**Background**

Households with a flat television, a few players and a lot of loose clutter need a low cabinet for the living room. We want a TV cabinet in pale wood with two herringbone-patterned doors and an open space for the players. The players must answer a remote control and shed their heat. It sells in the middle of the market, so cost counts, but the fronts must look and feel like real wood.

**Goals**

- Carry a 50 kg television on top, on a central pedestal or on feet up to 1050 mm apart and 300 mm front to back.
- Carry 5 kg on each shelf and 75 kg in all. Neither the top nor any shelf sags more than 3 mm.
- Take players up to 350 wide, 320 deep and 150 mm high on two levels. 40 mm plugs must pass out behind.
- Give closed storage with shelves that change height.
- Doors open at least 90 degrees with a pull under 30 N, and their faces stay flush within 1 mm through the heating season.
- With the doors shut, no fixings show from the front, ends or top.

**Constraints**

- At most 1350 wide, 480 deep and 650 mm high, over everything that sticks out.
- At least 150 mm clear underneath for cleaning.
- At most 35 kg, and at most 500 mm high when packed, before padding.
- One adult sets it up in 30 minutes with household tools.
- It stays upright when a 15 kg child hangs on an open door of the empty cabinet.
- It survives a 200 N push, empty, with one foot caught on a carpet edge.
- Dry, heated rooms and level floors.
- 2,000 a year, in batches, by a panel-furniture shop. It has no veneer press and no money for moulds or dies.

**Design reasoning**

**What the television and the players fix**

Feet 1050 mm apart, with a margin at each end, lead to a case 1200 wide and 400 deep. Two levels of 150 mm players lead to 365 mm of inside height: a 15 mm shelf leaves 175 mm above and below it. The open bay is 400 wide and 388 deep, so a 320 mm player has 68 mm behind it for plugs. The rest of the width gives two door bays of 370 mm each. The back has a 50 mm cable hole behind each level of all three bays, because no plug passes the 2 mm gap behind a loose shelf.

The heavy cases are:

- 500 N on a pedestal in the middle of the top
- 250 N under each of two wide-set feet
- a 200 N side push on one caught foot
- a child on an open door

**Choices at the main forks**

For MDF I take E = 3000 MPa. The top is 399 x 15 mm in section, so I = 112,000 mm⁴.

| Question | Option that loses | Why | Chosen |
|---|---|---|---|
| Holding up the top | One clear span of 1170 mm | FL³/48EI = 50 mm of sag | Two dividers, 400 mm apart: 2 mm as a lone span, about half that as a continuous top |
| Kind of door | Sliding | An open door covers the players | Hinged at the outer sides |
| Place of door | Lying over the case edges | The grooves run off the door's edges, which would show at the cabinet's ends | Inset, at the price of a 2 mm gap all round and a separate stop |
| Case joints | Flat pack with cam fittings | The buyer closes ten joints, and cam bores need covers | Dowelled and glued at the factory |
| Legs | Fixed | 589 mm packed | Screwed in: 425 mm packed |
| Door relief | Grooves cut in veneered board | 1.2 mm deep through 0.5 mm of veneer shows MDF | Separate facing with thick real-wood planks |

**A box that works as one deep beam**

The dividers bring the television's weight down onto the bottom, far from the legs. With 250 N on each, 337 mm in from the leg centres on a 1090 mm span, the bottom alone would sag Fa(3L² − 4a²)/24EI = 32 mm. So the 4 mm back is glued into a groove all round and ties top and bottom together as a web. Where two 50 mm cable holes leave 265 mm of its height, its shear is still only 250 N / (4 x 265 mm) = 0.24 MPa.

Sides run the full height, with top and bottom between them. Each joint has three 6 x 30 dowels, 50, 210 and 338 mm from the front. A television foot near one end puts 250 N on three dowels: 250 / (3 x 28 mm²) = 3 MPa in shear.

**Doors that stay flush**

Each door is a 15 mm core with a 3 mm facing, 366 x 361 mm in all. The facing is a three-ply sheet: 2 mm paulownia planks over two crossed veneers, which restrain the planks' movement. I estimate 0.2 mm of seasonal bow, still to be tested. The V-grooves are 1.2 mm deep at 7.1 mm pitch and stay inside the planks. Every groove ends in another groove or runs off the edge, so no cutter stop shows.

The standard 35 mm hinge cup is bored 12 mm deep. That leaves 3 mm of core and 1.8 mm of facing under a groove, 4.8 mm together. The hinges open to 105 degrees.

An inset door has nothing to land on, so a magnetic catch under the top, near the free edge, is also the stop. Its 20 N at 326 mm from the hinged edge becomes 19 N at the handle, 344 mm out. The hinge springs add to that.

**Legs and the caught foot**

The legs splay 10 degrees toward the corners, which puts their floor contact 18 mm further out each way than the plate centres. They are round and cut square, so it doesn't matter where the thread stops turning.

A 200 N push at the foot gives 200 x 0.186 m = 37 Nm at the seat. I allow 47 Nm, a quarter more, because a foot catches with a jerk. Then:

- Bolt: 47 Nm / 18 mm = 2.6 kN. The 60 mm of wood thread in the pine should hold about 94 Nm; this is an estimate to be tested.
- Leg just below the bolt, 32 mm across: 29 Nm / 3280 mm³ = 9 MPa.
- Plate screws: 47 Nm / (2 x 56 mm) = 420 N each. They run into T-nuts whose flanges bear on the upper face of the bottom, so no wood thread in a 15 mm board is loaded. The T-nuts lie flush, in seats that begin 21 mm from the front, behind the 18 mm doors.

The plates reach 11 mm below the case, where they and their screw heads would show from low down. Solid beech strips, 15 mm thick and 30 mm deep, hide them under the front and ends. An eye above the strips' lower edge, at 164 mm, looks past it level or downwards, and the plates end higher, at 183 mm. The strips stand 3 mm in from the case's edges and 5 mm clear of the plates. A 100 N knock at the lower edge of an end strip puts 100 x 30 / (382 x 15²/6) = 0.2 MPa on its glue.

**Tipping**

The empty cabinet's mass lies about 140 mm behind the front contact points. 284 N x 0.14 m = 40 Nm, so 68 N forwards at the top edge tips it. An open door moves that mass about 10 mm forward, which leaves 284 N x 0.13 m = 37 Nm. A 15 kg child on the door gives 147 N x 0.36 m = 53 Nm, which is too much. Feet 37 mm further forward would only just balance it (16 Nm / 431 N), so two straps go to the wall. They sit about 500 mm above the floor, each screwed through the back into a divider. They run down along the wall, so the child then puts about 16 Nm / 0.36 m = 44 N on the pair; each screw should hold about 900 N, to be tested.

**Pieces and how the shop makes them**

Board and facing sheets come with their veneers and planks already pressed on. All wood gets a tinted sealer and matt lacquer.

| Piece | Material | Process | What it asks |
|---|---|---|---|
| Top, bottom | MDF 15, beech-veneered | Router, end boring, edge bander | 3 mm left under blind holes |
| Sides | same | Router from the inner face, edge bander | Holes symmetrical about mid-height, so one piece serves both ends |
| Dividers, centre shelf | same | Router, edge boring, edge bander | Holes from opposite faces kept apart |
| Loose shelves | same | Router, edge bander | 2 mm to the wall at each end |
| Back | MDF 4, veneered | Router | 0.5 mm play in each groove |
| Door cores | MDF 15, veneered | Router, edge bander | Cups clear of the grooves |
| Facings | Plywood 3 | Router with V-cutter | Plank joints under grooves |
| Legs | Pine | Turned, then drilled | Grain along the leg, square ends |
| Strips | Beech 15 x 30, bought planed | Sawn to length | Square ends |

At 2,000 a year everything else is bought: handles, hinges, catches, strikes, leg plates, T-nuts, hanger bolts, glides, dowels, shelf pins, straps, screws, washers and 1 mm beech edging.

**Order of assembly**

1. Edge and lacquer the panels, with tape over the places where the strips and facings will be glued, and the panel joints, the dowel holes and the back's grooves and edges kept bare, and press the T-nuts into the bottom.
2. Join the centre shelf and dividers, and set them on the bottom.
3. Stand the back in its groove, then glue on the top and both sides. The groove runs round all four sides, so the back must go in before the box is closed. Then glue the strips under the front and ends.
4. Screw the back and straps to the dividers, and bolt on the leg plates.
5. Fit bolts and glides to the legs and screw them in. They come off again for packing.
6. Fit catches, hinge plates, pins and loose shelves.
7. Glue the facings to the cores and add hinges, strikes and handles. Slide each door on while open, set its gaps and tighten the arm screws.

**Check against the brief**

| Target | Verdict |
|---|---|
| Size | Met: 1200 x 430.5 over the handles x 589 mm |
| Clear underneath, 150 mm | Met: 164 mm under the strips, and 183 mm at the leg seats |
| 35 kg | Met: 34.4 litres of MDF x 0.75 = 26 kg, about 29 kg with the rest |
| Packed height | Met: 395 + 30 = 425 mm before padding |
| Television footprint | Met: top 1200 x 400 mm |
| 50 kg on top, 75 kg in all | Top met by calculation: 3.3 MPa bending, where MDF breaks at about 20 MPa. 75 kg in all isn't shown: the case joints and the bottom at the legs must be worked out for it and load-tested |
| Sag under 3 mm | Not shown for years of use: top 2 mm at most and shelves under 0.2 mm when first loaded, but creep can double or treble that in MDF. The top's lasting sag must be worked out with its veneers; creep to be tested |
| Players and plugs | Met: 400 x 388 x 175 mm on each level, 50 mm holes, and an open front for the remote control; cooling to be tested |
| Movable shelves | Met: three heights, 32 mm apart |
| Doors open 90 degrees | Met: 105 |
| Pull under 30 N | To be tested: 19 N plus the hinge springs |
| Flush within 1 mm | To be tested |
| No fixings in sight | Met: none on the case and doors, and the strips hide the leg plates from any eye more than 164 mm above the floor. Someone lying on the floor can still see them |
| Child on a door | Missed free-standing, and the buyer has yet to say whether a cabinet that must be tied to the wall will do. The straps should hold it; the hinges under that load are to be tested |
| 200 N on a caught foot | To be tested: about half the estimated strength |
| Set up in 30 minutes | To be tested: four legs and two wall screws |
| Middle-market cost | Not costed: material, bought parts and shop time must be added up for 2,000 a year before release |

These weak spots remain:

- Dragging the fully loaded cabinet on a caught foot could load the leg well beyond the 47 Nm allowed for, so it must be unloaded before it is moved. Not everyone will do that, and a broken leg drops the television, so before release legs, bolts, plates and the bottom that holds them must be made strong enough for a drag at 75 + 29 = 104 kg, and tested; that load is still to be measured, and stouter legs will cost more.
- The glides are square to the splayed legs and touch the floor on one edge. Tilting glides must replace them; they aren't in the model yet.
- There is no levelling.

The model still has the legs, bolts, plates and bottom as they were before any strengthening.

design.py (build123d, millimetres) builds the pieces and their assembly, and ends with product, the parts list, where each made piece names the folder of its shop programs. Its other words: bodies: what moves as one, the first standing still; joins: how the copies of a body hold; joints: a tree, each at 0 in the pose drawn; stops: copies that meet at the end of a range; loops: pins that close a linkage; order: each copy with the way it comes from, and how far; show: about six seconds of the product at work; carries: the load of its use; yearly: how many are made in a year; spec: the ratings, loads, sizes and flows of such a product.

FILE: design.py
"""TV cabinet: a glued carcass on four splayed legs, with two herringbone doors and an open bay."""
from collections import namedtuple
from math import cos, radians, sin, sqrt, tan

from build123d import *


BOTH = (-1, 1)
ABOVE, BELOW = (Align.CENTER, Align.CENTER, Align.MIN), (Align.CENTER, Align.CENTER, Align.MAX)
FROM_FRONT = (Align.CENTER, Align.MIN, Align.MIN)

# Carcass. Panels are drawn lying flat, with y measured from the cabinet's front.
# The sides run the full height; top and bottom are dowelled between them
WIDTH, DEPTH, CASE_H = 1200, 400, 395
BOARD = 15  # MDF, bought with 0.5 beech veneer on both faces, and listed as MDF
OPEN_BAY_W = 400
INNER_W, INNER_H = WIDTH - 2 * BOARD, CASE_H - 2 * BOARD
DOOR_BAY_W = (INNER_W - OPEN_BAY_W) / 2 - BOARD
DOOR_BAY_X = (INNER_W - DOOR_BAY_W) / 2
DIVIDER_X = (OPEN_BAY_W + BOARD) / 2
# Lippings are beech edging from the coil. The edge bander glues it on too wide and too long, then trims it flush
# and eases it, before the panel is lacquered. They are drawn as trimmed
LIPPING, EDGING_W, EASE = 1, 19, 0.5
BACK_Y, BACK_T = 388, 4  # the back stands in a groove all round
BACK_GROOVE_W, BACK_GROOVE_DEPTH, BACK_PLAY = 4.4, 7, 0.5
BACK_W, BACK_H = (size + 2 * (BACK_GROOVE_DEPTH - BACK_PLAY) for size in (INNER_W, INNER_H))
CABLE_D = 50  # a hole behind each level of each bay, clear of the loose shelves at all their heights
CABLE_HOLES = [(x, side * (INNER_H + BOARD) / 4) for x in (-DOOR_BAY_X, 0, DOOR_BAY_X) for side in BOTH]

# Two screws hold the back to each divider; the upper one also holds a wall strap against tipping
BACK_SCREW_L, BACK_SCREW_Z, BACK_SCREW_PITCH, BACK_HOLE_D, BACK_PILOT_DEPTH = 30, 110, 1.8, 5, 28
STRAP_L, STRAP_W, STRAP_T, STRAP_EYE_INSET = 200, 20, 1.2, 15
STRAP_WASHER_D, STRAP_WASHER_T = 12, 1

# Beech dowels 6 x 30, three to a joint
DOWEL_D, DOWEL_L, DOWEL_YS = 6, 30, (50, 210, 338)
DOWEL_FACE_DEPTH, DOWEL_EDGE_DEPTH, GLUE_ROOM = 12, 20, 0.5
PLAY = 0.1  # clearance of dowels, shelf pins and hinge parts

# Loose shelves behind the doors, on 5 mm pins of the 32 mm system
SYSTEM_PITCH = 32
PIN_D, PIN_DEPTH, PIN_YS = 5, 8, (72, 352)
LEDGE_L, LEDGE_W, LEDGE_T, LEDGE_BACK_H = 12, 10, 1.2, 14
LOOSE_Y, LOOSE_PLAY = 50, 2
LOOSE_W, LOOSE_DEPTH = DOOR_BAY_W - 2 * LOOSE_PLAY, BACK_Y - LOOSE_Y - LOOSE_PLAY

# Wood screws and their pilot holes
SCREW_D, SCREW_L, PILOT_D = 4, 14, 2.8
SMALL_SCREW_D, SMALL_SCREW_L, SMALL_PILOT_D = 3, 12, 2
PILOT_DEPTH, FLANGE_T = 12, 2

# Doors: a lipped MDF core with a reeded wooden facing. They are drawn face up, about their middle.
# The facing is a three-ply sheet whose top ply is paulownia planks, each with the grain along its ribs, laid in
# herringbone on two crossed veneers. The grooves stay within the planks. It is drawn as one piece
DOOR_GAP = 2
DOOR_W, DOOR_H = DOOR_BAY_W - 2 * DOOR_GAP, INNER_H - 2 * DOOR_GAP
FACING_T, PLANK_T = 3, 2
DOOR_T = BOARD + FACING_T
RIB_PITCH, RIBS, PLANK_L, PLANKS = 7.1, 9, 222, 6  # ribs to a plank, planks to a column
PLANK_W = RIBS * RIB_PITCH
GROOVE_DEPTH, GROOVE_ANGLE, GROOVE_RUN_OUT = 1.2, 120, 3
GROOVE_W = 2 * GROOVE_DEPTH * tan(radians(GROOVE_ANGLE / 2))
TRIANGLE_H = 34  # the field of level ribs at the foot of the middle seam

# Bar handles with the standard 96 mm centres and M4 threads
BAR_D, BAR_L, BAR_CHAMFER, BAR_OUT = 10, 150, 0.5, 25.5
POST_D, POST_PITCH = 8, 96
HANDLE_INSET = 22
SEAT_D, SEAT_DEPTH = 8.2, GROOVE_DEPTH  # the ribs are spot-faced away under the posts
M4, M4_CLEAR, M4_PITCH = 4, 4.5, 0.7
HANDLE_SCREW_L, POST_THREAD_L, WASHER_D, WASHER_T = 25, 12, 9, 0.8

# Slide-on 35 mm cup hinge for inset doors: 48/6 cup screws, plate's front screws at 37/32
# Its closing spring, the thread of its gap screw and the plate's height slots are left undrawn
# Its parts share one origin: x from the side's inner face, y from the cabinet's front.
HINGE_ZS = (-120, 120)
CUP_D, CUP_DEPTH, CUP_RIM = 35, 12, 4
CUP_X = DOOR_GAP + CUP_RIM + CUP_D / 2
CUP_SCREW_X, CUP_SCREW_PITCH = CUP_X + 6, 48
CUP_FLANGE_W, CUP_RECESS_L, CUP_RECESS_DEPTH, CUP_EARS_W = 16, 31, 10.8, 18
PLATE_Y, PLATE_ROW_PITCH, PLATE_MARGIN, PLATE_H = 37 + DOOR_T, 20, 7, 14
PLATE_SCREWS = [(PLATE_Y + row * PLATE_ROW_PITCH, side * SYSTEM_PITCH / 2) for row in (0, 1) for side in BOTH]
ADJUSTER_Y, CLAMP_Y, CLAMP_SCREW_L, ARM_END = 60, 74, 8, 80
ARM_CRANK = [(4, 46), (20, 27), (22, 26), (31, 24), (34, 13), (38, 13), (38, 28)]
OUTER_ARM_PIN, OUTER_BOW, OUTER_CUP_PIN = (36, 13), (26, 10), (16, 10)
INNER_ARM_PIN, INNER_BOW, INNER_CUP_PIN = (22, 28), (21, 17), (11, 19)
LINK_W, LINK_T, EYE_D, PIVOT_D, ARM_T = 10, 2.4, 4.4, 2.5, 1.2
ARM_INSIDE = LINK_W + 2 * PLAY
DOOR_SWING = 100  # cup against outer link; the two links then meet, with the door open 105 degrees

# Magnetic catch under the top, clear of the loose shelf, with its poles centred on the door's strike
CATCH_W, CATCH_DEPTH, CATCH_SCREW_PITCH, CATCH_INSET = 22, 16, 32, 40
CATCH_FOOT_L, CATCH_FOOT_W = 42, 12
POLE_L, POLE_T, POLE_PITCH, POLE_OUT = 18, 1.5, 7, 1
STRIKE_W, STRIKE_L, STRIKE_T, STRIKE_INSET = 14, 42, 1.5, 10
MAGNET_DROP = DOOR_GAP + STRIKE_INSET
CATCH_H = MAGNET_DROP + POLE_PITCH / 2 + FLANGE_T
CATCH_XS = [side * (DOOR_BAY_X - DOOR_W / 2 + CATCH_INSET) for side in BOTH]
CATCH_Y = DOOR_T + STRIKE_T + CATCH_DEPTH / 2

# Legs, splayed toward the corners
LEG_L, LEG_TOP_D, LEG_FOOT_D, FOOT_R = 183, 36, 26, 4
LEG_INSET, SPLAY = 55, 10
GLIDE_D, GLIDE_H, GLIDE_R = 18, 5, 2
GLIDE_SCREW_L, GLIDE_PILOT_DEPTH, GLIDE_SINK = 25, 22, 1.5  # the head is sunk clear of the floor
M8, M8_PITCH, BOLT_L, BOLT_WOOD_L, BOLT_WOOD_PITCH = 8, 1.25, 80, 60, 3.6  # M8 x 80 hanger bolt
BOLT_IN, BOLT_PILOT_D, BOLT_PILOT_DEPTH = 68, 5.5, 70
BOLT_MOUTH_DEPTH = BOLT_IN - BOLT_WOOD_L  # a counterbore takes the M8 thread that lies inside the leg
LEG_PLATE_W, LEG_PLATE_T, LEG_SCREW_PITCH, LEG_SEAT_D, LEG_SEAT_H, LEG_BOSS_D = 64, 3, 48, 40, 8, 12
# Each plate is bolted through the bottom into four M6 T-nuts, which are sunk flush behind the doors
M6, M6_CLEAR, M6_PITCH, LEG_SCREW_L = 6, 6.6, 1, 16
T_NUT_D, T_NUT_L, T_NUT_FLANGE_D, T_NUT_FLANGE_T, T_NUT_SEAT_D = 7.5, 9, 19, 1.5, 20
BOLT_ROOM_D, BOLT_ROOM_DEPTH = 16, 7  # room in the bottom for the bolt's end
# Strips under the front and ends hide the leg plates. They stand in from the case's edges
STRIP_T, STRIP_H, STRIP_INSET = 15, 30, 3
CASE_Z = (LEG_SEAT_H + (LEG_L + GLIDE_H - GLIDE_R) * cos(radians(SPLAY))
          + (GLIDE_D / 2 - GLIDE_R) * sin(radians(SPLAY)) + GLIDE_R)
MID_Z = CASE_Z + CASE_H / 2

# Hole patterns, each in the plane of its panel
DIVIDER_DOWELS = [(side * DIVIDER_X, y) for side in BOTH for y in DOWEL_YS]
CORNER_DOWELS = [(end * (CASE_H - BOARD) / 2, y) for end in BOTH for y in DOWEL_YS]
SHELF_DOWELS = [(0, y) for y in DOWEL_YS]
PIN_HOLES = [(step * SYSTEM_PITCH, y) for y in PIN_YS for step in (-1, 0, 1)]
PLATE_PILOTS = [(z + dz, y) for z in HINGE_ZS for y, dz in PLATE_SCREWS]
CATCH_PILOTS = [(x + side * CATCH_SCREW_PITCH / 2, CATCH_Y) for x in CATCH_XS for side in BOTH]
BACK_HOLES = [(side * DIVIDER_X, z) for z in (BACK_SCREW_Z, -BACK_SCREW_Z) for side in BOTH]
BACK_PILOTS = [((end * BACK_SCREW_Z, BACK_Y, BOARD / 2), (0, 1, 0)) for end in BOTH]  # place and direction
LEG_CENTRES = [(side * (WIDTH / 2 - LEG_INSET), y) for y in (LEG_INSET, DEPTH - LEG_INSET) for side in BOTH]
LEG_SCREWS = [(a * LEG_SCREW_PITCH / 2, b * LEG_SCREW_PITCH / 2) for a in BOTH for b in BOTH]
LEG_HOLES = [(x + dx, y + dy) for x, y in LEG_CENTRES for dx, dy in LEG_SCREWS]
DoorHoles = namedtuple("DoorHoles", "cups cup_pilots strike_pilots handle_holes")


def door_holes(hand):
    """Cups, cup screws, strike screws and handle screws; hand is -1 for the left door, 1 for the right."""
    cups = [(hand * (DOOR_BAY_W / 2 - CUP_X), z) for z in HINGE_ZS]
    cup_pilots = [(hand * (DOOR_BAY_W / 2 - CUP_SCREW_X), z + side * CUP_SCREW_PITCH / 2)
                  for z in HINGE_ZS for side in BOTH]
    strike_pilots = [(-hand * (DOOR_W / 2 - CATCH_INSET) + side * CATCH_SCREW_PITCH / 2, DOOR_H / 2 - STRIKE_INSET)
                     for side in BOTH]
    handle_holes = [(-hand * (DOOR_W / 2 - HANDLE_INSET), side * POST_PITCH / 2) for side in BOTH]
    return DoorHoles(cups, cup_pilots, strike_pilots, handle_holes)


def on_door(start, way, length):
    """The stretch of a straight groove that lies on the door or in its run-out, as two points."""
    near, far = 0, length
    for at, step, size in zip(start, way, (DOOR_W, DOOR_H)):
        enter, leave = sorted((side * (size / 2 + GROOVE_RUN_OUT) - at) / step for side in BOTH)
        near, far = max(near, enter), min(far, leave)
    return [(start + way * near, start + way * far)] if far - near > 2 * GROOVE_RUN_OUT else []


def door_grooves():
    """Centre lines of four columns of planks. Each groove ends in a crossing groove or runs off the door."""
    rising, falling = Vector(1, 1).normalized(), Vector(1, -1).normalized()
    apex = Vector(-PLANK_W / sqrt(8), TRIANGLE_H - DOOR_H / 2)
    lines = []
    for column, way in ((-1, falling), (0, -rising), (0, falling), (1, -rising)):
        for groove in range(0 if column == 0 else -RIBS, PLANKS * RIBS):
            plank, rib = divmod(groove, RIBS)
            start = apex + Vector(column * PLANK_L * sqrt(2), plank * PLANK_W * sqrt(2))
            if way == falling:
                start += rising * rib * RIB_PITCH
            else:
                start += rising * PLANK_W - falling * rib * RIB_PITCH
            # A plank's first groove runs on across the end of its neighbour.
            lines += on_door(start, way, PLANK_L + (PLANK_W if rib == 0 else 0))
    drops = [rib * RIB_PITCH for rib in range(1, int(TRIANGLE_H / RIB_PITCH) + 1)]
    return lines + [(apex + Vector(-drop, -drop), apex + Vector(drop, -drop)) for drop in drops]


def bore(points, z, diameter, depth):
    """Holes into the face at height z of the piece being built."""
    with Locations([(x, y, z) for x, y in points]):
        Hole(diameter / 2, depth)


def bore_edges(places, diameter, depth):
    """Holes into the edges of the piece being built."""
    with Locations([Plane(at, z_dir=out).location for at, out in places]):
        Hole(diameter / 2, depth)


def edge_dowels(length):
    """Place and direction of the dowel holes in both ends of a panel."""
    return [((side * length / 2, y, BOARD / 2), (side, 0, 0)) for side in BOTH for y in DOWEL_YS]


def case_panel(length):
    """An outer panel, with the groove for the back."""
    with BuildPart() as panel:
        with Locations((0, LIPPING)):
            Box(length, DEPTH - LIPPING, BOARD, align=FROM_FRONT)
        with Locations((0, BACK_Y, BOARD - BACK_GROOVE_DEPTH)):
            Box(length, BACK_GROOVE_W, BACK_GROOVE_DEPTH, align=FROM_FRONT, mode=Mode.SUBTRACT)
    return panel.part


def long_panel():
    """What top and bottom share: dowel holes for the sides and the dividers."""
    with BuildPart() as panel:
        add(case_panel(INNER_W))
        bore_edges(edge_dowels(INNER_W), DOWEL_D, DOWEL_EDGE_DEPTH)
        bore(DIVIDER_DOWELS, BOARD, DOWEL_D, DOWEL_FACE_DEPTH)
    return panel.part


def inner_panel(length):
    """A panel that reaches from the lipping to the back, dowelled at both ends."""
    with BuildPart() as panel:
        with Locations((0, LIPPING)):
            Box(length, BACK_Y - LIPPING, BOARD, align=FROM_FRONT)
        bore_edges(edge_dowels(length), DOWEL_D, DOWEL_EDGE_DEPTH)
    return panel.part


def make_top():
    with BuildPart() as top:
        add(long_panel())
        bore(CATCH_PILOTS, BOARD, SMALL_PILOT_D, PILOT_DEPTH)
    return top.part


def make_bottom():
    with BuildPart() as bottom:
        add(long_panel())
        bore(LEG_HOLES, BOARD, T_NUT_D, BOARD)
        bore(LEG_HOLES, BOARD, T_NUT_SEAT_D, T_NUT_FLANGE_T)
        bore(LEG_CENTRES, 0, BOLT_ROOM_D, BOLT_ROOM_DEPTH)
    return bottom.part


def make_side():
    with BuildPart() as side:
        add(case_panel(CASE_H - 2 * LIPPING))
        bore(CORNER_DOWELS, BOARD, DOWEL_D, DOWEL_FACE_DEPTH)
        bore(PIN_HOLES, BOARD, PIN_D, PIN_DEPTH)
        bore(PLATE_PILOTS, BOARD, PILOT_D, PILOT_DEPTH)
    return side.part


def make_divider():
    with BuildPart() as divider:
        add(inner_panel(INNER_H))
        bore(SHELF_DOWELS, 0, DOWEL_D, DOWEL_FACE_DEPTH)
        bore(PIN_HOLES, BOARD, PIN_D, PIN_DEPTH)
        bore_edges(BACK_PILOTS, PILOT_D, BACK_PILOT_DEPTH)
    return divider.part


def make_centre_shelf():
    return inner_panel(OPEN_BAY_W)


def make_loose_shelf():
    with BuildPart() as shelf:
        with Locations((0, LIPPING)):
            Box(LOOSE_W, LOOSE_DEPTH - LIPPING, BOARD, align=FROM_FRONT)
    return shelf.part


def make_back():
    with BuildPart() as back:
        Box(BACK_W, BACK_H, BACK_T, align=ABOVE)
        bore(CABLE_HOLES, BACK_T, CABLE_D, BACK_T)
        bore(BACK_HOLES, BACK_T, BACK_HOLE_D, BACK_T)
    return back.part


def vee_groove(start, end):
    run = end - start
    with BuildPart() as groove:
        with BuildSketch(Plane(start + Vector(0, 0, FACING_T), x_dir=Vector(0, 0, 1).cross(run), z_dir=run)):
            Polygon((0, -GROOVE_DEPTH), (GROOVE_W / 2, 0), (-GROOVE_W / 2, 0), align=None)
        extrude(amount=run.length)
    return groove.part


def facing(hand):
    grooves = [vee_groove(start, end) for start, end in door_grooves()]
    with BuildPart() as sheet:
        Box(DOOR_W, DOOR_H, FACING_T, align=ABOVE)
        bore(door_holes(hand).handle_holes, FACING_T, M4_CLEAR, FACING_T)
        bore(door_holes(hand).handle_holes, FACING_T, SEAT_D, SEAT_DEPTH)
        add(grooves, mode=Mode.SUBTRACT)
    return sheet.part


def make_left_facing():
    return facing(-1)


def make_right_facing():
    return facing(1)


def door(hand):
    cups, cup_pilots, strike_pilots, handle_holes = door_holes(hand)
    with BuildPart() as core:
        Box(DOOR_W - 2 * LIPPING, DOOR_H - 2 * LIPPING, BOARD, align=ABOVE)
        bore(cups, 0, CUP_D, CUP_DEPTH)
        bore(cup_pilots, 0, PILOT_D, PILOT_DEPTH)
        bore(strike_pilots, 0, SMALL_PILOT_D, PILOT_DEPTH)
        bore(handle_holes, 0, M4_CLEAR, BOARD)
    return core.part


def make_left_door():
    return door(-1)


def make_right_door():
    return door(1)


def make_leg():
    with BuildPart() as leg:
        Cone(LEG_FOOT_D / 2, LEG_TOP_D / 2, LEG_L, align=BELOW)
        fillet(leg.edges().sort_by(Axis.Z)[0], FOOT_R)
        bore([(0, 0)], 0, BOLT_PILOT_D, BOLT_PILOT_DEPTH)
        bore([(0, 0)], 0, M8, BOLT_MOUTH_DEPTH)
        bore([(0, 0)], -LEG_L, PILOT_D, GLIDE_PILOT_DEPTH)
    return leg.part


def make_front_strip():
    with BuildPart() as strip:
        Box(WIDTH - 2 * STRIP_INSET, STRIP_T, STRIP_H, align=FROM_FRONT)
    return strip.part


def make_end_strip():
    """It runs from the front strip to the back of the case."""
    with BuildPart() as strip:
        Box(STRIP_T, DEPTH - STRIP_INSET - STRIP_T, STRIP_H, align=FROM_FRONT)
    return strip.part


# Bought parts: their outsides and mounting faces only


def lipping(length):
    """The edging on a panel's front edge, drawn where it lies on that panel."""
    with BuildPart() as strip:
        Box(length, LIPPING, BOARD, align=FROM_FRONT)
        fillet(strip.faces().sort_by(Axis.Y)[0].edges().filter_by(Axis.X), EASE)
    return strip.part


def make_door_lipping():
    """The edging on all four edges of a door's core, drawn as one band"""
    with BuildPart() as band:
        with BuildSketch():
            Rectangle(DOOR_W, DOOR_H)
            Rectangle(DOOR_W - 2 * LIPPING, DOOR_H - 2 * LIPPING, mode=Mode.SUBTRACT)
        extrude(amount=BOARD)
    return band.part


def make_handle():
    """A bar on two tapped posts, which stand on z = 0."""
    posts = [(0, side * POST_PITCH / 2) for side in BOTH]
    with BuildPart() as handle:
        with Locations((0, 0, SEAT_DEPTH + BAR_OUT)):
            Cylinder(BAR_D / 2, BAR_L, rotation=(90, 0, 0))
        chamfer(handle.edges().filter_by(GeomType.CIRCLE), BAR_CHAMFER)
        with Locations(posts):
            Cylinder(POST_D / 2, SEAT_DEPTH + BAR_OUT, align=ABOVE)
        bore(posts, 0, M4, POST_THREAD_L)
    return handle.part


def make_hinge_plate():
    with BuildPart() as plate:
        with BuildSketch(Plane.YZ), Locations((PLATE_Y + PLATE_ROW_PITCH / 2, 0)):
            RectangleRounded(PLATE_ROW_PITCH + 2 * PLATE_MARGIN, SYSTEM_PITCH + 2 * PLATE_MARGIN, PLATE_MARGIN)
        extrude(amount=FLANGE_T)
        with Locations((0, PLATE_Y, 0)):
            Box(PLATE_H, ARM_END - PLATE_Y, LINK_W, align=(Align.MIN, Align.MIN, Align.CENTER))
        with Locations(Plane.YZ.offset(FLANGE_T)), Locations(PLATE_SCREWS):
            screw_seat(SCREW_D, FLANGE_T)
        with Locations(Plane.YZ.offset(PLATE_H)), Locations((CLAMP_Y, 0)):
            Hole(M4 / 2, CLAMP_SCREW_L + 2)
    return plate.part

def make_hinge_arm():
    """A cranked channel that straddles the plate, with two pins across its nose."""
    back, knee, (skirt, _), (nose_x, nose_y) = PLATE_H + ARM_T, PLATE_Y - 2, ARM_CRANK[0], ARM_CRANK[-1]
    with BuildPart() as arm:
        with BuildSketch():
            Polygon((skirt, ARM_END), *ARM_CRANK, (back, knee), (back, ARM_END), align=None)
            with Locations(OUTER_ARM_PIN, INNER_ARM_PIN):
                Circle(EYE_D / 2)
        extrude(amount=ARM_INSIDE / 2 + ARM_T, both=True)
        with BuildSketch():
            Polygon((0, ARM_END), (0, 0), (nose_x + 1, 0), (nose_x + 1, nose_y - 3), (PLATE_H, knee),
                    (PLATE_H, ARM_END), align=None)
        extrude(amount=ARM_INSIDE / 2, both=True, mode=Mode.SUBTRACT)
        with Locations(OUTER_ARM_PIN, INNER_ARM_PIN):
            Cylinder(PIVOT_D / 2, ARM_INSIDE)
        with Locations(Plane.YZ.offset(back)):
            with Locations((ARM_END, 0)):  # open slot that slides under the clamp screw
                Box(2 * (ARM_END - CLAMP_Y + M4), M4_CLEAR, ARM_T, align=BELOW, mode=Mode.SUBTRACT)
            with Locations((ADJUSTER_Y, 0)):  # head of the screw that sets the gap
                Cylinder(M4, FLANGE_T, align=ABOVE)
    return arm.part


def hinge_link(arm_pin, bow, cup_pin):
    with BuildPart() as link:
        with BuildSketch():
            SlotArc(Edge.make_three_point_arc(arm_pin, bow, cup_pin), LINK_T)
            with Locations(arm_pin, cup_pin):
                Circle(EYE_D / 2)
                Circle((PIVOT_D + PLAY) / 2, mode=Mode.SUBTRACT)
        extrude(amount=LINK_W / 2, both=True)
    return link.part


def make_hinge_outer_link():
    return hinge_link(OUTER_ARM_PIN, OUTER_BOW, OUTER_CUP_PIN)


def make_hinge_inner_link():
    return hinge_link(INNER_ARM_PIN, INNER_BOW, INNER_CUP_PIN)

def make_hinge_cup():
    door_back = Plane((0, DOOR_T, 0), x_dir=(1, 0, 0), z_dir=(0, 1, 0))
    with BuildPart() as cup:
        with Locations(door_back), Locations((CUP_X, 0)):
            Cylinder(CUP_D / 2 - PLAY, CUP_DEPTH - 0.5, align=BELOW)
        with BuildSketch(door_back), Locations((CUP_SCREW_X, 0)):
            SlotCenterToCenter(CUP_SCREW_PITCH, CUP_FLANGE_W, rotation=90)
        extrude(amount=FLANGE_T)
        with Locations(door_back.offset(FLANGE_T)):
            with Locations((CUP_X, 0)):
                Box(CUP_RECESS_L, ARM_INSIDE + 3 * ARM_T, FLANGE_T + CUP_RECESS_DEPTH, align=BELOW, mode=Mode.SUBTRACT)
            with Locations([(CUP_SCREW_X, side * CUP_SCREW_PITCH / 2) for side in BOTH]):
                screw_seat(SCREW_D, FLANGE_T)
        with Locations(OUTER_CUP_PIN, INNER_CUP_PIN):
            Cylinder(EYE_D / 2, CUP_EARS_W)
            Cylinder(EYE_D / 2, ARM_INSIDE, mode=Mode.SUBTRACT)
            Cylinder(PIVOT_D / 2, ARM_INSIDE)
    return cup.part


def make_magnetic_catch():
    with BuildPart() as catch:
        Box(CATCH_FOOT_L, CATCH_FOOT_W, FLANGE_T, align=ABOVE)
        Box(CATCH_W, CATCH_DEPTH - 2 * POLE_OUT, CATCH_H, align=ABOVE)
        with Locations([(0, -CATCH_DEPTH / 2, MAGNET_DROP + side * POLE_PITCH / 2) for side in BOTH]):
            Box(POLE_L, POLE_OUT, POLE_T, align=(Align.CENTER, Align.MIN, Align.CENTER))
        with Locations([(side * CATCH_SCREW_PITCH / 2, 0, FLANGE_T) for side in BOTH]):
            screw_seat(SMALL_SCREW_D, FLANGE_T)
    return catch.part


def make_strike_plate():
    with BuildPart() as strike:
        with BuildSketch():
            RectangleRounded(STRIKE_L, STRIKE_W, 3)
        extrude(amount=STRIKE_T)
        with Locations([(side * CATCH_SCREW_PITCH / 2, 0, STRIKE_T) for side in BOTH]):
            screw_seat(SMALL_SCREW_D, STRIKE_T)
    return strike.part


LEG_SEAT = Pos(0, 0, -LEG_SEAT_H) * Rot(0, 0, 45) * Rot(0, -SPLAY, 0)  # leans toward the plate's corner


def make_leg_plate():
    """A dished plate whose sloped seat, with an M8 boss behind it, sets the splay."""
    with BuildPart() as plate:
        with Locations(LEG_SEAT):
            Cylinder(LEG_SEAT_D / 2, 2 * LEG_SEAT_H, align=ABOVE)
        split(bisect_by=Plane.XY, keep=Keep.BOTTOM)
        with BuildSketch():
            RectangleRounded(LEG_PLATE_W, LEG_PLATE_W, (LEG_PLATE_W - LEG_SCREW_PITCH) / 2)
        extrude(amount=-LEG_PLATE_T)
        with Locations(LEG_SEAT * Pos(0, 0, LEG_PLATE_T)):
            Cylinder(LEG_SEAT_D / 2 - LEG_PLATE_T, 2 * LEG_SEAT_H, align=ABOVE, mode=Mode.SUBTRACT)
        with Locations(LEG_SEAT):
            Cylinder(LEG_BOSS_D / 2, M8, align=ABOVE)
            Hole(M8 / 2, M8)
        bore(LEG_SCREWS, 0, M6_CLEAR, LEG_PLATE_T)
    return plate.part


def make_t_nut():
    """Its four prongs, which are pressed into the board, are left undrawn"""
    with BuildPart() as nut:
        Cylinder(T_NUT_FLANGE_D / 2, T_NUT_FLANGE_T, align=BELOW)
        Cylinder(T_NUT_D / 2, T_NUT_L, align=BELOW)
        Hole(M6 / 2)
    return nut.part


def make_leg_plate_screw():
    """ISO 7380, M6."""
    with BuildPart() as screw:
        Cylinder(10.5 / 2, 3.3, align=ABOVE)
        fillet(screw.edges().sort_by(Axis.Z)[-1], 2.8)
        Cylinder(M6 / 2, LEG_SCREW_L, align=BELOW)
    return screw.part


def make_wall_strap():
    """It hangs from its upper eye until the lower one is screwed to the wall."""
    with BuildPart() as strap:
        with Locations((0, STRAP_EYE_INSET - STRAP_L)):
            Box(STRAP_W, STRAP_L, STRAP_T, align=FROM_FRONT)
        bore([(0, 0), (0, 2 * STRAP_EYE_INSET - STRAP_L)], STRAP_T, BACK_HOLE_D, STRAP_T)
    return strap.part


def make_glide():
    with BuildPart() as glide:
        Cylinder(GLIDE_D / 2, GLIDE_H, align=BELOW)
        fillet(glide.edges().sort_by(Axis.Z)[0], GLIDE_R)
        with Locations(Location((0, 0, GLIDE_SINK - GLIDE_H), (180, 0, 0))):
            screw_seat(SCREW_D, GLIDE_H)
    return glide.part


def make_shelf_pin():
    """The shelf lies on the ledge, and its end keeps the pin in the hole."""
    with BuildPart() as pin:
        Cylinder((PIN_D - PLAY) / 2, PIN_DEPTH - 1, align=BELOW)
        with Locations((0, -BOARD / 2)):
            Box(LEDGE_W, LEDGE_BACK_H, LEDGE_T, align=FROM_FRONT)
            Box(LEDGE_W, LEDGE_T, LEDGE_L, align=(Align.CENTER, Align.MAX, Align.MIN))
    return pin.part


def rod(diameter, length):
    """A dowel or stud with chamfered ends, standing on z = 0."""
    with BuildPart() as piece:
        Cylinder(diameter / 2, length, align=ABOVE)
        chamfer(piece.edges().filter_by(GeomType.CIRCLE), diameter / 10)
    return piece.part


def screw_seat(d, depth):
    """Countersunk clearance hole for a wood screw, in the piece being built."""
    CounterSinkHole(d / 2 + 0.2, d, depth, counter_sink_angle=90)


def wood_screw(d, length):
    with BuildPart() as screw:
        with BuildSketch(Plane.XZ):
            Polygon((0, 0), (0, -length), (d / 2, 1.2 * d - length), (d / 2, -d / 2), (d, 0), align=None)
        revolve(axis=Axis.Z)
    return screw.part


def pan_screw(length):
    """A 4 mm screw with the pan head of ISO 7045."""
    with BuildPart() as screw:
        Cylinder(M4, 3.1, align=ABOVE)
        fillet(screw.edges().sort_by(Axis.Z)[-1], 1.7)
        Cylinder(M4 / 2, length, align=BELOW)
    return screw.part


def washer(diameter, thickness):
    """A plain washer for a 4 mm screw."""
    with BuildPart() as ring:
        Cylinder(diameter / 2, thickness, align=ABOVE)
        Hole(4.3 / 2)
    return ring.part


# Places in the cabinet; of a pair, the left one comes first.
FLIP = Rot(180, 0, 0)
AT_BOTTOM, AT_TOP = Pos(0, 0, CASE_Z), Pos(0, 0, CASE_Z + CASE_H) * Rot(0, 180, 0)
AT_SHELF = Pos(0, 0, MID_Z - BOARD / 2)
AT_FRONT_STRIP = Pos(0, STRIP_INSET, CASE_Z - STRIP_H)
AT_END_STRIPS = [Pos(hand * (WIDTH / 2 - STRIP_INSET - STRIP_T / 2), STRIP_INSET + STRIP_T, CASE_Z - STRIP_H)
                 for hand in BOTH]
AT_SIDES = [Pos(hand * WIDTH / 2, 0, MID_Z) * Rot(0, -hand * 90, 0) for hand in BOTH]
AT_DIVIDERS = [Pos(hand * OPEN_BAY_W / 2, 0, MID_Z) * Rot(0, hand * 90, 0) for hand in BOTH]
AT_SIDE_ENDS = [side * Pos(end * CASE_H / 2, (DEPTH + LIPPING) / 2) * Rot(0, 0, end * 90)
                for hand, side in zip(BOTH, AT_SIDES) for end in (hand, -hand)]
AT_BACK = Pos(0, BACK_Y + BACK_T, MID_Z) * Rot(90, 0, 0)
AT_BACK_HOLES = [AT_BACK * Pos(x, y) * Rot(0, 180, 0) for x, y in BACK_HOLES]
AT_STRAPS = AT_BACK_HOLES[:2]
AT_BACK_SCREWS = [place * Pos(0, 0, STRAP_T + STRAP_WASHER_T) for place in AT_STRAPS] + AT_BACK_HOLES[2:]
AT_LOOSE = [Pos(hand * DOOR_BAY_X, LOOSE_Y, MID_Z - BOARD / 2) for hand in BOTH]
AT_DOORS = {hand: Pos(hand * DOOR_BAY_X, DOOR_T, MID_Z) * Rot(90, 0, 0) for hand in BOTH}
AT_HINGES = [Pos(hand * INNER_W / 2, 0, MID_Z + z) * Rot(0, 90 + hand * 90, 0) for hand in BOTH for z in HINGE_ZS]
AT_LEG_PLATES = [Pos(x, y, CASE_Z) * Rot(0, 0, turn) for (x, y), turn in zip(LEG_CENTRES, (180, 270, 90, 0))]
AT_LEGS = [plate * LEG_SEAT for plate in AT_LEG_PLATES]
AT_POSTS = [AT_DOORS[hand] * Pos(x, y) for hand in BOTH for x, y in door_holes(hand).handle_holes]
AT_HANDLES = [AT_DOORS[hand] * Pos(-hand * (DOOR_W / 2 - HANDLE_INSET), 0, DOOR_T - SEAT_DEPTH) for hand in BOTH]
AT_CATCHES = [AT_TOP * Pos(-x, CATCH_Y, BOARD) for x in CATCH_XS]
AT_STRIKES = [Pos(x, DOOR_T, MID_Z + INNER_H / 2 - MAGNET_DROP) * Rot(-90, 0, 0) for x in CATCH_XS]
DOWEL_IN = DOWEL_FACE_DEPTH - GLUE_ROOM
AT_DOWELS = ([panel * Pos(x, y, BOARD - DOWEL_IN) for panel in (AT_BOTTOM, AT_TOP) for x, y in DIVIDER_DOWELS]
             + [panel * Pos(x, y, DOWEL_IN - DOWEL_L) for panel in AT_DIVIDERS for x, y in SHELF_DOWELS]
             + [panel * Pos(x, y, BOARD - DOWEL_IN) for panel in AT_SIDES for x, y in CORNER_DOWELS])
AT_PINS = [Plane((hand * DOOR_BAY_X + wall * DOOR_BAY_W / 2, y, MID_Z), x_dir=(0, -wall, 0), z_dir=(-wall, 0, 0)).location
           for hand in BOTH for wall in BOTH for y in PIN_YS]
AT_LEG_HOLES = [AT_BOTTOM * Pos(x, y) for x, y in LEG_HOLES]
AT_PLATE_SCREWS = [panel * Pos(x, y, BOARD + FLANGE_T) for panel in AT_SIDES for x, y in PLATE_PILOTS]
AT_CUP_SCREWS = [AT_DOORS[hand] * Pos(x, y, -FLANGE_T) * FLIP for hand in BOTH for x, y in door_holes(hand).cup_pilots]
AT_CATCH_SCREWS = [AT_TOP * Pos(-x, y, BOARD + FLANGE_T) for x, y in CATCH_PILOTS]
AT_STRIKE_SCREWS = [AT_DOORS[hand] * Pos(x, y, -STRIKE_T) * FLIP for hand in BOTH for x, y in door_holes(hand).strike_pilots]


def copies(piece, places, offset=Location()):
    return [place * offset * piece for place in places]


if __name__ == "__main__":
    assembly = Compound(children=[
        AT_BOTTOM * make_bottom(),  # Bottom-1
        AT_TOP * make_top(),  # Top-1
        *copies(make_side(), AT_SIDES),  # Side
        *copies(make_divider(), AT_DIVIDERS),  # Divider
        AT_SHELF * make_centre_shelf(),  # Centre shelf-1
        *copies(make_loose_shelf(), AT_LOOSE),  # Loose shelf
        AT_BACK * make_back(),  # Back-1
        AT_FRONT_STRIP * make_front_strip(),  # Front strip-1
        *copies(make_end_strip(), AT_END_STRIPS),  # End strip
        *copies(lipping(INNER_W), [AT_BOTTOM, AT_TOP]),  # Long lipping
        *copies(lipping(CASE_H), AT_SIDES),  # Side lipping
        *copies(lipping(DEPTH - LIPPING), AT_SIDE_ENDS),  # End lipping
        *copies(lipping(INNER_H), AT_DIVIDERS),  # Upright lipping
        AT_SHELF * lipping(OPEN_BAY_W),  # Centre lipping-1
        *copies(lipping(LOOSE_W), AT_LOOSE),  # Loose shelf lipping
        AT_DOORS[-1] * make_left_door(),  # Left door-1
        AT_DOORS[1] * make_right_door(),  # Right door-1
        AT_DOORS[-1] * Pos(0, 0, BOARD) * make_left_facing(),  # Left facing-1
        AT_DOORS[1] * Pos(0, 0, BOARD) * make_right_facing(),  # Right facing-1
        *copies(make_door_lipping(), AT_DOORS.values()),  # Door lipping
        *copies(make_handle(), AT_HANDLES),  # Handle
        *copies(make_leg(), AT_LEGS),  # Leg
        *copies(make_leg_plate(), AT_LEG_PLATES),  # Leg plate
        *copies(rod(M8, BOLT_L), AT_LEGS, Pos(0, 0, -BOLT_IN)),  # Hanger bolt
        *copies(make_glide(), AT_LEGS, Pos(0, 0, -LEG_L)),  # Glide
        *copies(wood_screw(SCREW_D, GLIDE_SCREW_L), AT_LEGS, Pos(0, 0, GLIDE_SINK - GLIDE_H - LEG_L) * FLIP),  # Glide screw
        *copies(make_hinge_plate(), AT_HINGES),  # Hinge plate
        *copies(make_hinge_arm(), AT_HINGES),  # Hinge arm
        *copies(make_hinge_outer_link(), AT_HINGES),  # Hinge outer link
        *copies(make_hinge_inner_link(), AT_HINGES),  # Hinge inner link
        *copies(make_hinge_cup(), AT_HINGES),  # Hinge cup
        *copies(pan_screw(CLAMP_SCREW_L), AT_HINGES, Location((PLATE_H + ARM_T, CLAMP_Y, 0), (0, 90, 0))),  # Arm screw
        *copies(make_magnetic_catch(), AT_CATCHES),  # Magnetic catch
        *copies(make_strike_plate(), AT_STRIKES),  # Strike plate
        *copies(rod(DOWEL_D - PLAY, DOWEL_L), AT_DOWELS),  # Dowel
        *copies(make_shelf_pin(), AT_PINS),  # Shelf pin
        *copies(make_t_nut(), AT_LEG_HOLES, Pos(0, 0, BOARD)),  # T-nut
        *copies(make_leg_plate_screw(), AT_LEG_HOLES, FLIP * Pos(0, 0, LEG_PLATE_T)),  # Leg plate screw
        *copies(wood_screw(SCREW_D, SCREW_L), AT_PLATE_SCREWS),  # Hinge plate screw
        *copies(wood_screw(SCREW_D, SCREW_L), AT_CUP_SCREWS),  # Cup screw
        *copies(wood_screw(SMALL_SCREW_D, SMALL_SCREW_L), AT_CATCH_SCREWS),  # Catch screw
        *copies(wood_screw(SMALL_SCREW_D, SMALL_SCREW_L), AT_STRIKE_SCREWS),  # Strike screw
        *copies(washer(WASHER_D, WASHER_T), AT_POSTS, FLIP),  # Washer
        *copies(pan_screw(HANDLE_SCREW_L), AT_POSTS, FLIP * Pos(0, 0, WASHER_T)),  # Handle screw
        *copies(make_wall_strap(), AT_STRAPS),  # Wall strap
        *copies(washer(STRAP_WASHER_D, STRAP_WASHER_T), AT_STRAPS, Pos(0, 0, STRAP_T)),  # Strap washer
        *copies(pan_screw(BACK_SCREW_L), AT_BACK_SCREWS),  # Back screw
    ])


def lot(piece, count, n=1):
    """The names of the n-th lot of so many copies."""
    return [f"{piece}-{k + 1}" for k in range(count * (n - 1), count * n)]


def put(names, way, travel):
    return {"put": names, "from": list(way), "travel": travel}


def edged(panel):
    """A panel with its lippings glued on, built aside."""
    return {"group": panel, "steps": [{"put": [panel]}, *[put([strip], way, 20) for on, strip, way in LIPPED if on == panel]]}


def made(folder, material):
    """Every wooden piece takes the same tinted sealer, which brings it to the tone of beech."""
    return {"folder": folder, "material": material, "finish": "beech"}


UP, DOWN, FRONT, REAR, LEFT, RIGHT = (0, 0, 1), (0, 0, -1), (0, -1, 0), (0, 1, 0), (-1, 0, 0), (1, 0, 0)
HINGE = {"bought": "35 mm cup hinge, inset crank, slide-on, self-closing, 105 degrees", "material": "steel DC01",
         "finish": "nickel"}
HINGE_PARTS = ("Hinge arm", "Hinge outer link", "Hinge inner link", "Hinge cup")

EDGING = {"bought": f"beech edging {LIPPING} x {EDGING_W} from the coil, trimmed flush on the panel", "material": "beech",
          "finish": "beech"}

DOWELLED = [("Bottom-1", "Divider-1"), ("Bottom-1", "Divider-2"), ("Top-1", "Divider-2"), ("Top-1", "Divider-1"),
            ("Divider-1", "Centre shelf-1"), ("Divider-2", "Centre shelf-1"),
            ("Side-1", "Top-1"), ("Side-1", "Bottom-1"), ("Side-2", "Bottom-1"), ("Side-2", "Top-1")]
LIPPED = [("Bottom-1", "Long lipping-1", FRONT), ("Top-1", "Long lipping-2", FRONT),
          ("Centre shelf-1", "Centre lipping-1", FRONT),
          *[(f"Side-{n}", strip, way) for n in (1, 2) for strip, way in zip(lot("End lipping", 2, n), (UP, DOWN))],
          *[(f"{panel}-{n}", f"{strip} lipping-{n}", FRONT) for n in (1, 2)
            for panel, strip in (("Side", "Side"), ("Divider", "Upright"), ("Loose shelf", "Loose shelf"))],
          ("Left door-1", "Door lipping-1", FRONT), ("Right door-1", "Door lipping-2", FRONT)]

joins = [
    *[[*panels, "glue"] for panels in DOWELLED],
    *[[dowel, panel, "glue"] for n, panels in enumerate(DOWELLED, 1) for dowel in lot("Dowel", 3, n) for panel in panels],
    *[["Back-1", panel, "glue"] for panel in ("Top-1", "Bottom-1", "Side-1", "Side-2")],
    *[[strip, panel, "glue"] for panel, strip, _ in LIPPED],
    *[[f"{name} facing-1", f"{name} door-1", "glue"] for name in ("Left", "Right")],
    ["Front strip-1", "Bottom-1", "glue"],
    *[[f"End strip-{n}", piece, "glue"] for n in (1, 2) for piece in ("Bottom-1", f"End lipping-{2 * n}", "Front strip-1")],
    *[[nut, "Bottom-1", "press"] for nut in lot("T-nut", 16)],
    *[[f"Loose shelf-{n}", pin, "rests"] for n in (1, 2) for pin in lot("Shelf pin", 4, n)],
]

bodies, joints, loops, stops, fit_legs, fit_bays, hang_doors = {"carcass": []}, [], [], [], [], [], []
for n, place in enumerate(AT_LEGS, 1):
    axis = Plane(place).z_dir
    fit_legs += [{"group": f"leg {n}", "steps": [{"put": [f"Leg-{n}"]}, put([f"Hanger bolt-{n}"], axis, BOLT_L),
                                                 put([f"Glide-{n}"], -axis, 30), put([f"Glide screw-{n}"], -axis, 40)]},
                 put([f"@leg {n}"], -axis, 30)]

for n, (name, hand) in enumerate((("left", -1), ("right", 1)), 1):
    # Each door hangs on two four-bar hinges that move as one, from shut to 105 degrees.
    # The links don't turn all round: the loop swings the outer ones 24 degrees and the inner ones 66
    slab, face = f"{name.capitalize()} door-1", f"{name.capitalize()} facing-1"
    outer, inner, leaf = f"{name} outer links", f"{name} inner links", f"{name} door"
    bodies[outer], bodies[inner] = lot("Hinge outer link", 2, n), lot("Hinge inner link", 2, n)
    bodies[leaf] = [slab, face, f"Door lipping-{n}", f"Handle-{n}", f"Strike plate-{n}", *lot("Cup screw", 4, n),
                    *[copy for piece in ("Hinge cup", "Strike screw", "Handle screw", "Washer") for copy in lot(piece, 2, n)]]
    outer_arm, outer_cup, inner_arm, inner_cup = (
        {"at": [hand * (INNER_W / 2 - x), y, MID_Z + HINGE_ZS[0]], "axis": [0, 0, hand]}
        for x, y in (OUTER_ARM_PIN, OUTER_CUP_PIN, INNER_ARM_PIN, INNER_CUP_PIN))
    joints += [{"name": outer, "type": "hinge", "on": "carcass", "moves": outer, **outer_arm},
               {"name": inner, "type": "hinge", "on": "carcass", "moves": inner, **inner_arm},
               {"name": leaf, "type": "hinge", "on": outer, "moves": leaf, **outer_cup, "range": [0, DOOR_SWING],
                "holds_by": [f"Magnetic catch-{n}", f"Strike plate-{n}"]}]
    loops += [{"between": [inner, leaf], **inner_cup}]
    stops += [{"joint": leaf, "at": 0, "between": [f"Strike plate-{n}", f"Magnetic catch-{n}"]},
              {"joint": leaf, "at": DOOR_SWING, "between": [bodies[inner][0], bodies[outer][0]]}]

    inward = (-hand, 0, 0)
    fit_bays += [
        put([f"Magnetic catch-{n}"], FRONT, 60), put(lot("Catch screw", 2, n), DOWN, 30),
        put(lot("Hinge plate", 2, n), FRONT, 100), put(lot("Hinge plate screw", 8, n), inward, 30),
        put(lot("Arm screw", 2, n), inward, 30),
        put(lot("Shelf pin", 2, 2 * n - 1), RIGHT, 20), put(lot("Shelf pin", 2, 2 * n), LEFT, 20),
        edged(f"Loose shelf-{n}"), put([f"@Loose shelf-{n}"], FRONT, DEPTH)]
    # A door is really hung open: the arms slide under the slack arm screws, which are tightened last
    hang_doors += [
        {"group": leaf, "steps": [
            *edged(slab)["steps"], put([face], FRONT, 20),
            *[put([f"{part}-{k}" for part in HINGE_PARTS], REAR, 40) for k in (2 * n - 1, 2 * n)],
            put(lot("Cup screw", 4, n), REAR, 90),
            put([f"Strike plate-{n}"], REAR, 20), put(lot("Strike screw", 2, n), REAR, 30),
            put([f"Handle-{n}"], FRONT, 20),
            put(lot("Washer", 2, n), REAR, 20), put(lot("Handle screw", 2, n), REAR, 60)]},
        put([f"@{leaf}"], FRONT, 120)]

product = {
    "name": "TV cabinet with two herringbone doors",
    "yearly": 2000,
    "pieces": {
        "Top": made("top", "MDF"),
        "Bottom": made("bottom", "MDF"),
        "Side": made("side", "MDF"),
        "Divider": made("divider", "MDF"),
        "Centre shelf": made("centre_shelf", "MDF"),
        "Loose shelf": made("loose_shelf", "MDF"),
        "Back": made("back", "MDF"),
        "Left door": made("left_door", "MDF"),
        "Right door": made("right_door", "MDF"),
        "Left facing": made("left_facing", "plywood"),
        "Right facing": made("right_facing", "plywood"),
        "Leg": made("leg", "pine"),
        "Front strip": made("front_strip", "beech"),
        "End strip": made("end_strip", "beech"),
        **{f"{edge} lipping": EDGING for edge in ("Long", "Side", "End", "Upright", "Centre", "Loose shelf", "Door")},
        "Handle": {"bought": "bar handle 10 x 150, 96 centres, brass on nickel, lacquered", "material": "mild steel S235",
                   "finish": "brass",
                   "threads": [{"male": False, "d": M4, "pitch": M4_PITCH, "from": [0, side * POST_PITCH / 2, 0],
                                "to": [0, side * POST_PITCH / 2, POST_THREAD_L]} for side in BOTH]},

        **{part: HINGE for part in HINGE_PARTS},
        "Hinge plate": {"bought": "four-hole mounting plate 37/32 for slide-on cup hinges", "material": "steel DC01",
                        "finish": "nickel",
                        "threads": [{"male": False, "d": M4, "pitch": M4_PITCH, "from": [PLATE_H, CLAMP_Y, 0],
                                     "to": [PLATE_H - CLAMP_SCREW_L - 2, CLAMP_Y, 0]}]},
        "Magnetic catch": {"bought": "magnetic cabinet catch, 20 N", "material": "ABS", "finish": "brown plastic"},
        "Strike plate": {"bought": "strike plate for a magnetic catch", "material": "steel DC01", "finish": "zinc steel"},
        "Leg plate": {"bought": "angled leg mounting plate M8, 10 degrees, 3 thick", "material": "steel DC01",
                      "finish": "zinc steel",
                      "threads": [{"male": False, "d": M8, "pitch": M8_PITCH, "from": LEG_SEAT.position,
                                   "to": (LEG_SEAT * Pos(0, 0, M8)).position}]},
        "T-nut": {"bought": "four-prong T-nut M6 x 9", "material": "steel DC01", "finish": "zinc steel",
                  "threads": [{"male": False, "d": M6, "pitch": M6_PITCH, "from": [0, 0, 0], "to": [0, 0, -T_NUT_L]}]},
        "Leg plate screw": {"bought": f"ISO7380 M6x{LEG_SCREW_L}"},
        "Hanger bolt": {"bought": "hanger bolt M8 x 80", "material": "cold-heading steel C10C", "finish": "zinc steel",
                        "threads": [{"male": True, "d": M8, "pitch": -BOLT_WOOD_PITCH, "from": [0, 0, BOLT_WOOD_L],
                                     "to": [0, 0, 0]},
                                    {"male": True, "d": M8, "pitch": M8_PITCH, "from": [0, 0, BOLT_WOOD_L],
                                     "to": [0, 0, BOLT_L]}]},
        "Glide": {"bought": "screw-on furniture glide 18 mm", "material": "PA6", "finish": "#2a211c plastic"},
        "Dowel": {"bought": "fluted beech dowel 6 x 30", "material": "beech", "finish": "beech"},
        "Shelf pin": {"bought": "angle shelf pin, 5 mm", "material": "mild steel S235", "finish": "nickel"},
        **{f"{job} screw": {"bought": f"WOOD {SCREW_D}x{SCREW_L}"} for job in ("Hinge plate", "Cup")},
        "Glide screw": {"bought": f"WOOD {SCREW_D}x{GLIDE_SCREW_L}"},
        **{f"{job} screw": {"bought": f"WOOD {SMALL_SCREW_D}x{SMALL_SCREW_L}"} for job in ("Catch", "Strike")},
        "Arm screw": {"bought": f"ISO7045 M4x{CLAMP_SCREW_L}"},
        "Handle screw": {"bought": f"ISO7045 M4x{HANDLE_SCREW_L}"},
        "Washer": {"bought": "ISO7089 M4"},
        # The screw and plug for each strap's wall end stay in their bag until the cabinet is set up
        "Wall strap": {"bought": "anti-tip strap, nylon webbing 20 x 200 with two eyelets, wall screw and plug",
                       "material": "fabric", "finish": "black fabric"},
        "Strap washer": {"bought": "large washer 4.3 x 12, ISO 7093", "material": "steel DC01", "finish": "zinc steel"},
        "Back screw": {"bought": f"pan-head chipboard screw {SCREW_D} x {BACK_SCREW_L}", "material": "cold-heading steel C10C",
                       "finish": "zinc steel",
                       "threads": [{"male": True, "d": SCREW_D, "pitch": -BACK_SCREW_PITCH, "from": [0, 0, 0],
                                    "to": [0, 0, -BACK_SCREW_L]}]},
    },
    "bodies": bodies,
    "joins": joins,
    "joints": joints,
    "loops": loops,
    "stops": stops,
    "order": [
        *edged("Bottom-1")["steps"], put(lot("T-nut", 16), UP, 20),
        put(lot("Dowel", 6), UP, 30),
        {"group": "open bay", "steps": [
            *edged("Centre shelf-1")["steps"],
            put(lot("Dowel", 3, 5), LEFT, 30), put(lot("Dowel", 3, 6), RIGHT, 30),
            edged("Divider-1"), put(["@Divider-1"], LEFT, 30), edged("Divider-2"), put(["@Divider-2"], RIGHT, 30),
            put(lot("Dowel", 6, 2), UP, 30)]},
        put(["@open bay"], UP, 40),
        put(["Back-1"], UP, CASE_H),
        edged("Top-1"), put(["@Top-1"], UP, 40),
        put(lot("Dowel", 6, 4), LEFT, 30), edged("Side-1"), put(["@Side-1"], LEFT, 40),
        put(lot("Dowel", 6, 5), RIGHT, 30), edged("Side-2"), put(["@Side-2"], RIGHT, 40),
        put(["Front strip-1"], DOWN, 30), put(lot("End strip", 2), DOWN, 30),
        put(lot("Wall strap", 2), REAR, 20), put(lot("Strap washer", 2), REAR, 20), put(lot("Back screw", 4), REAR, 40),
        put(lot("Leg plate", 4), DOWN, 30), put(lot("Leg plate screw", 16), DOWN, 30),
        *fit_legs, *fit_bays, *hang_doors,
    ],
    "show": [{"move": {"left door": DOOR_SWING}, "seconds": 1.5}, {"move": {"right door": DOOR_SWING}, "seconds": 1.5},
             {"move": {"left door": 0}, "seconds": 1.5}, {"move": {"right door": 0}, "seconds": 1.5}],
    "carries": [{"on": ["Top-1"], "newtons": 500}, {"on": ["Bottom-1"], "newtons": 100},
                *[{"on": [shelf], "newtons": 50} for shelf in ("Centre shelf-1", "Loose shelf-1", "Loose shelf-2")]],
    "spec": {"size": [WIDTH, DEPTH + BAR_OUT + BAR_D / 2, round(CASE_Z + CASE_H)], "grams": 29000,
             # One foot catches while the cabinet is pushed along the floor.
             "loads": [{"on": "Leg-1", "newtons": 200, "way": RIGHT, "at": (AT_LEGS[0] * Pos(0, 0, -LEG_L)).position}]},
}
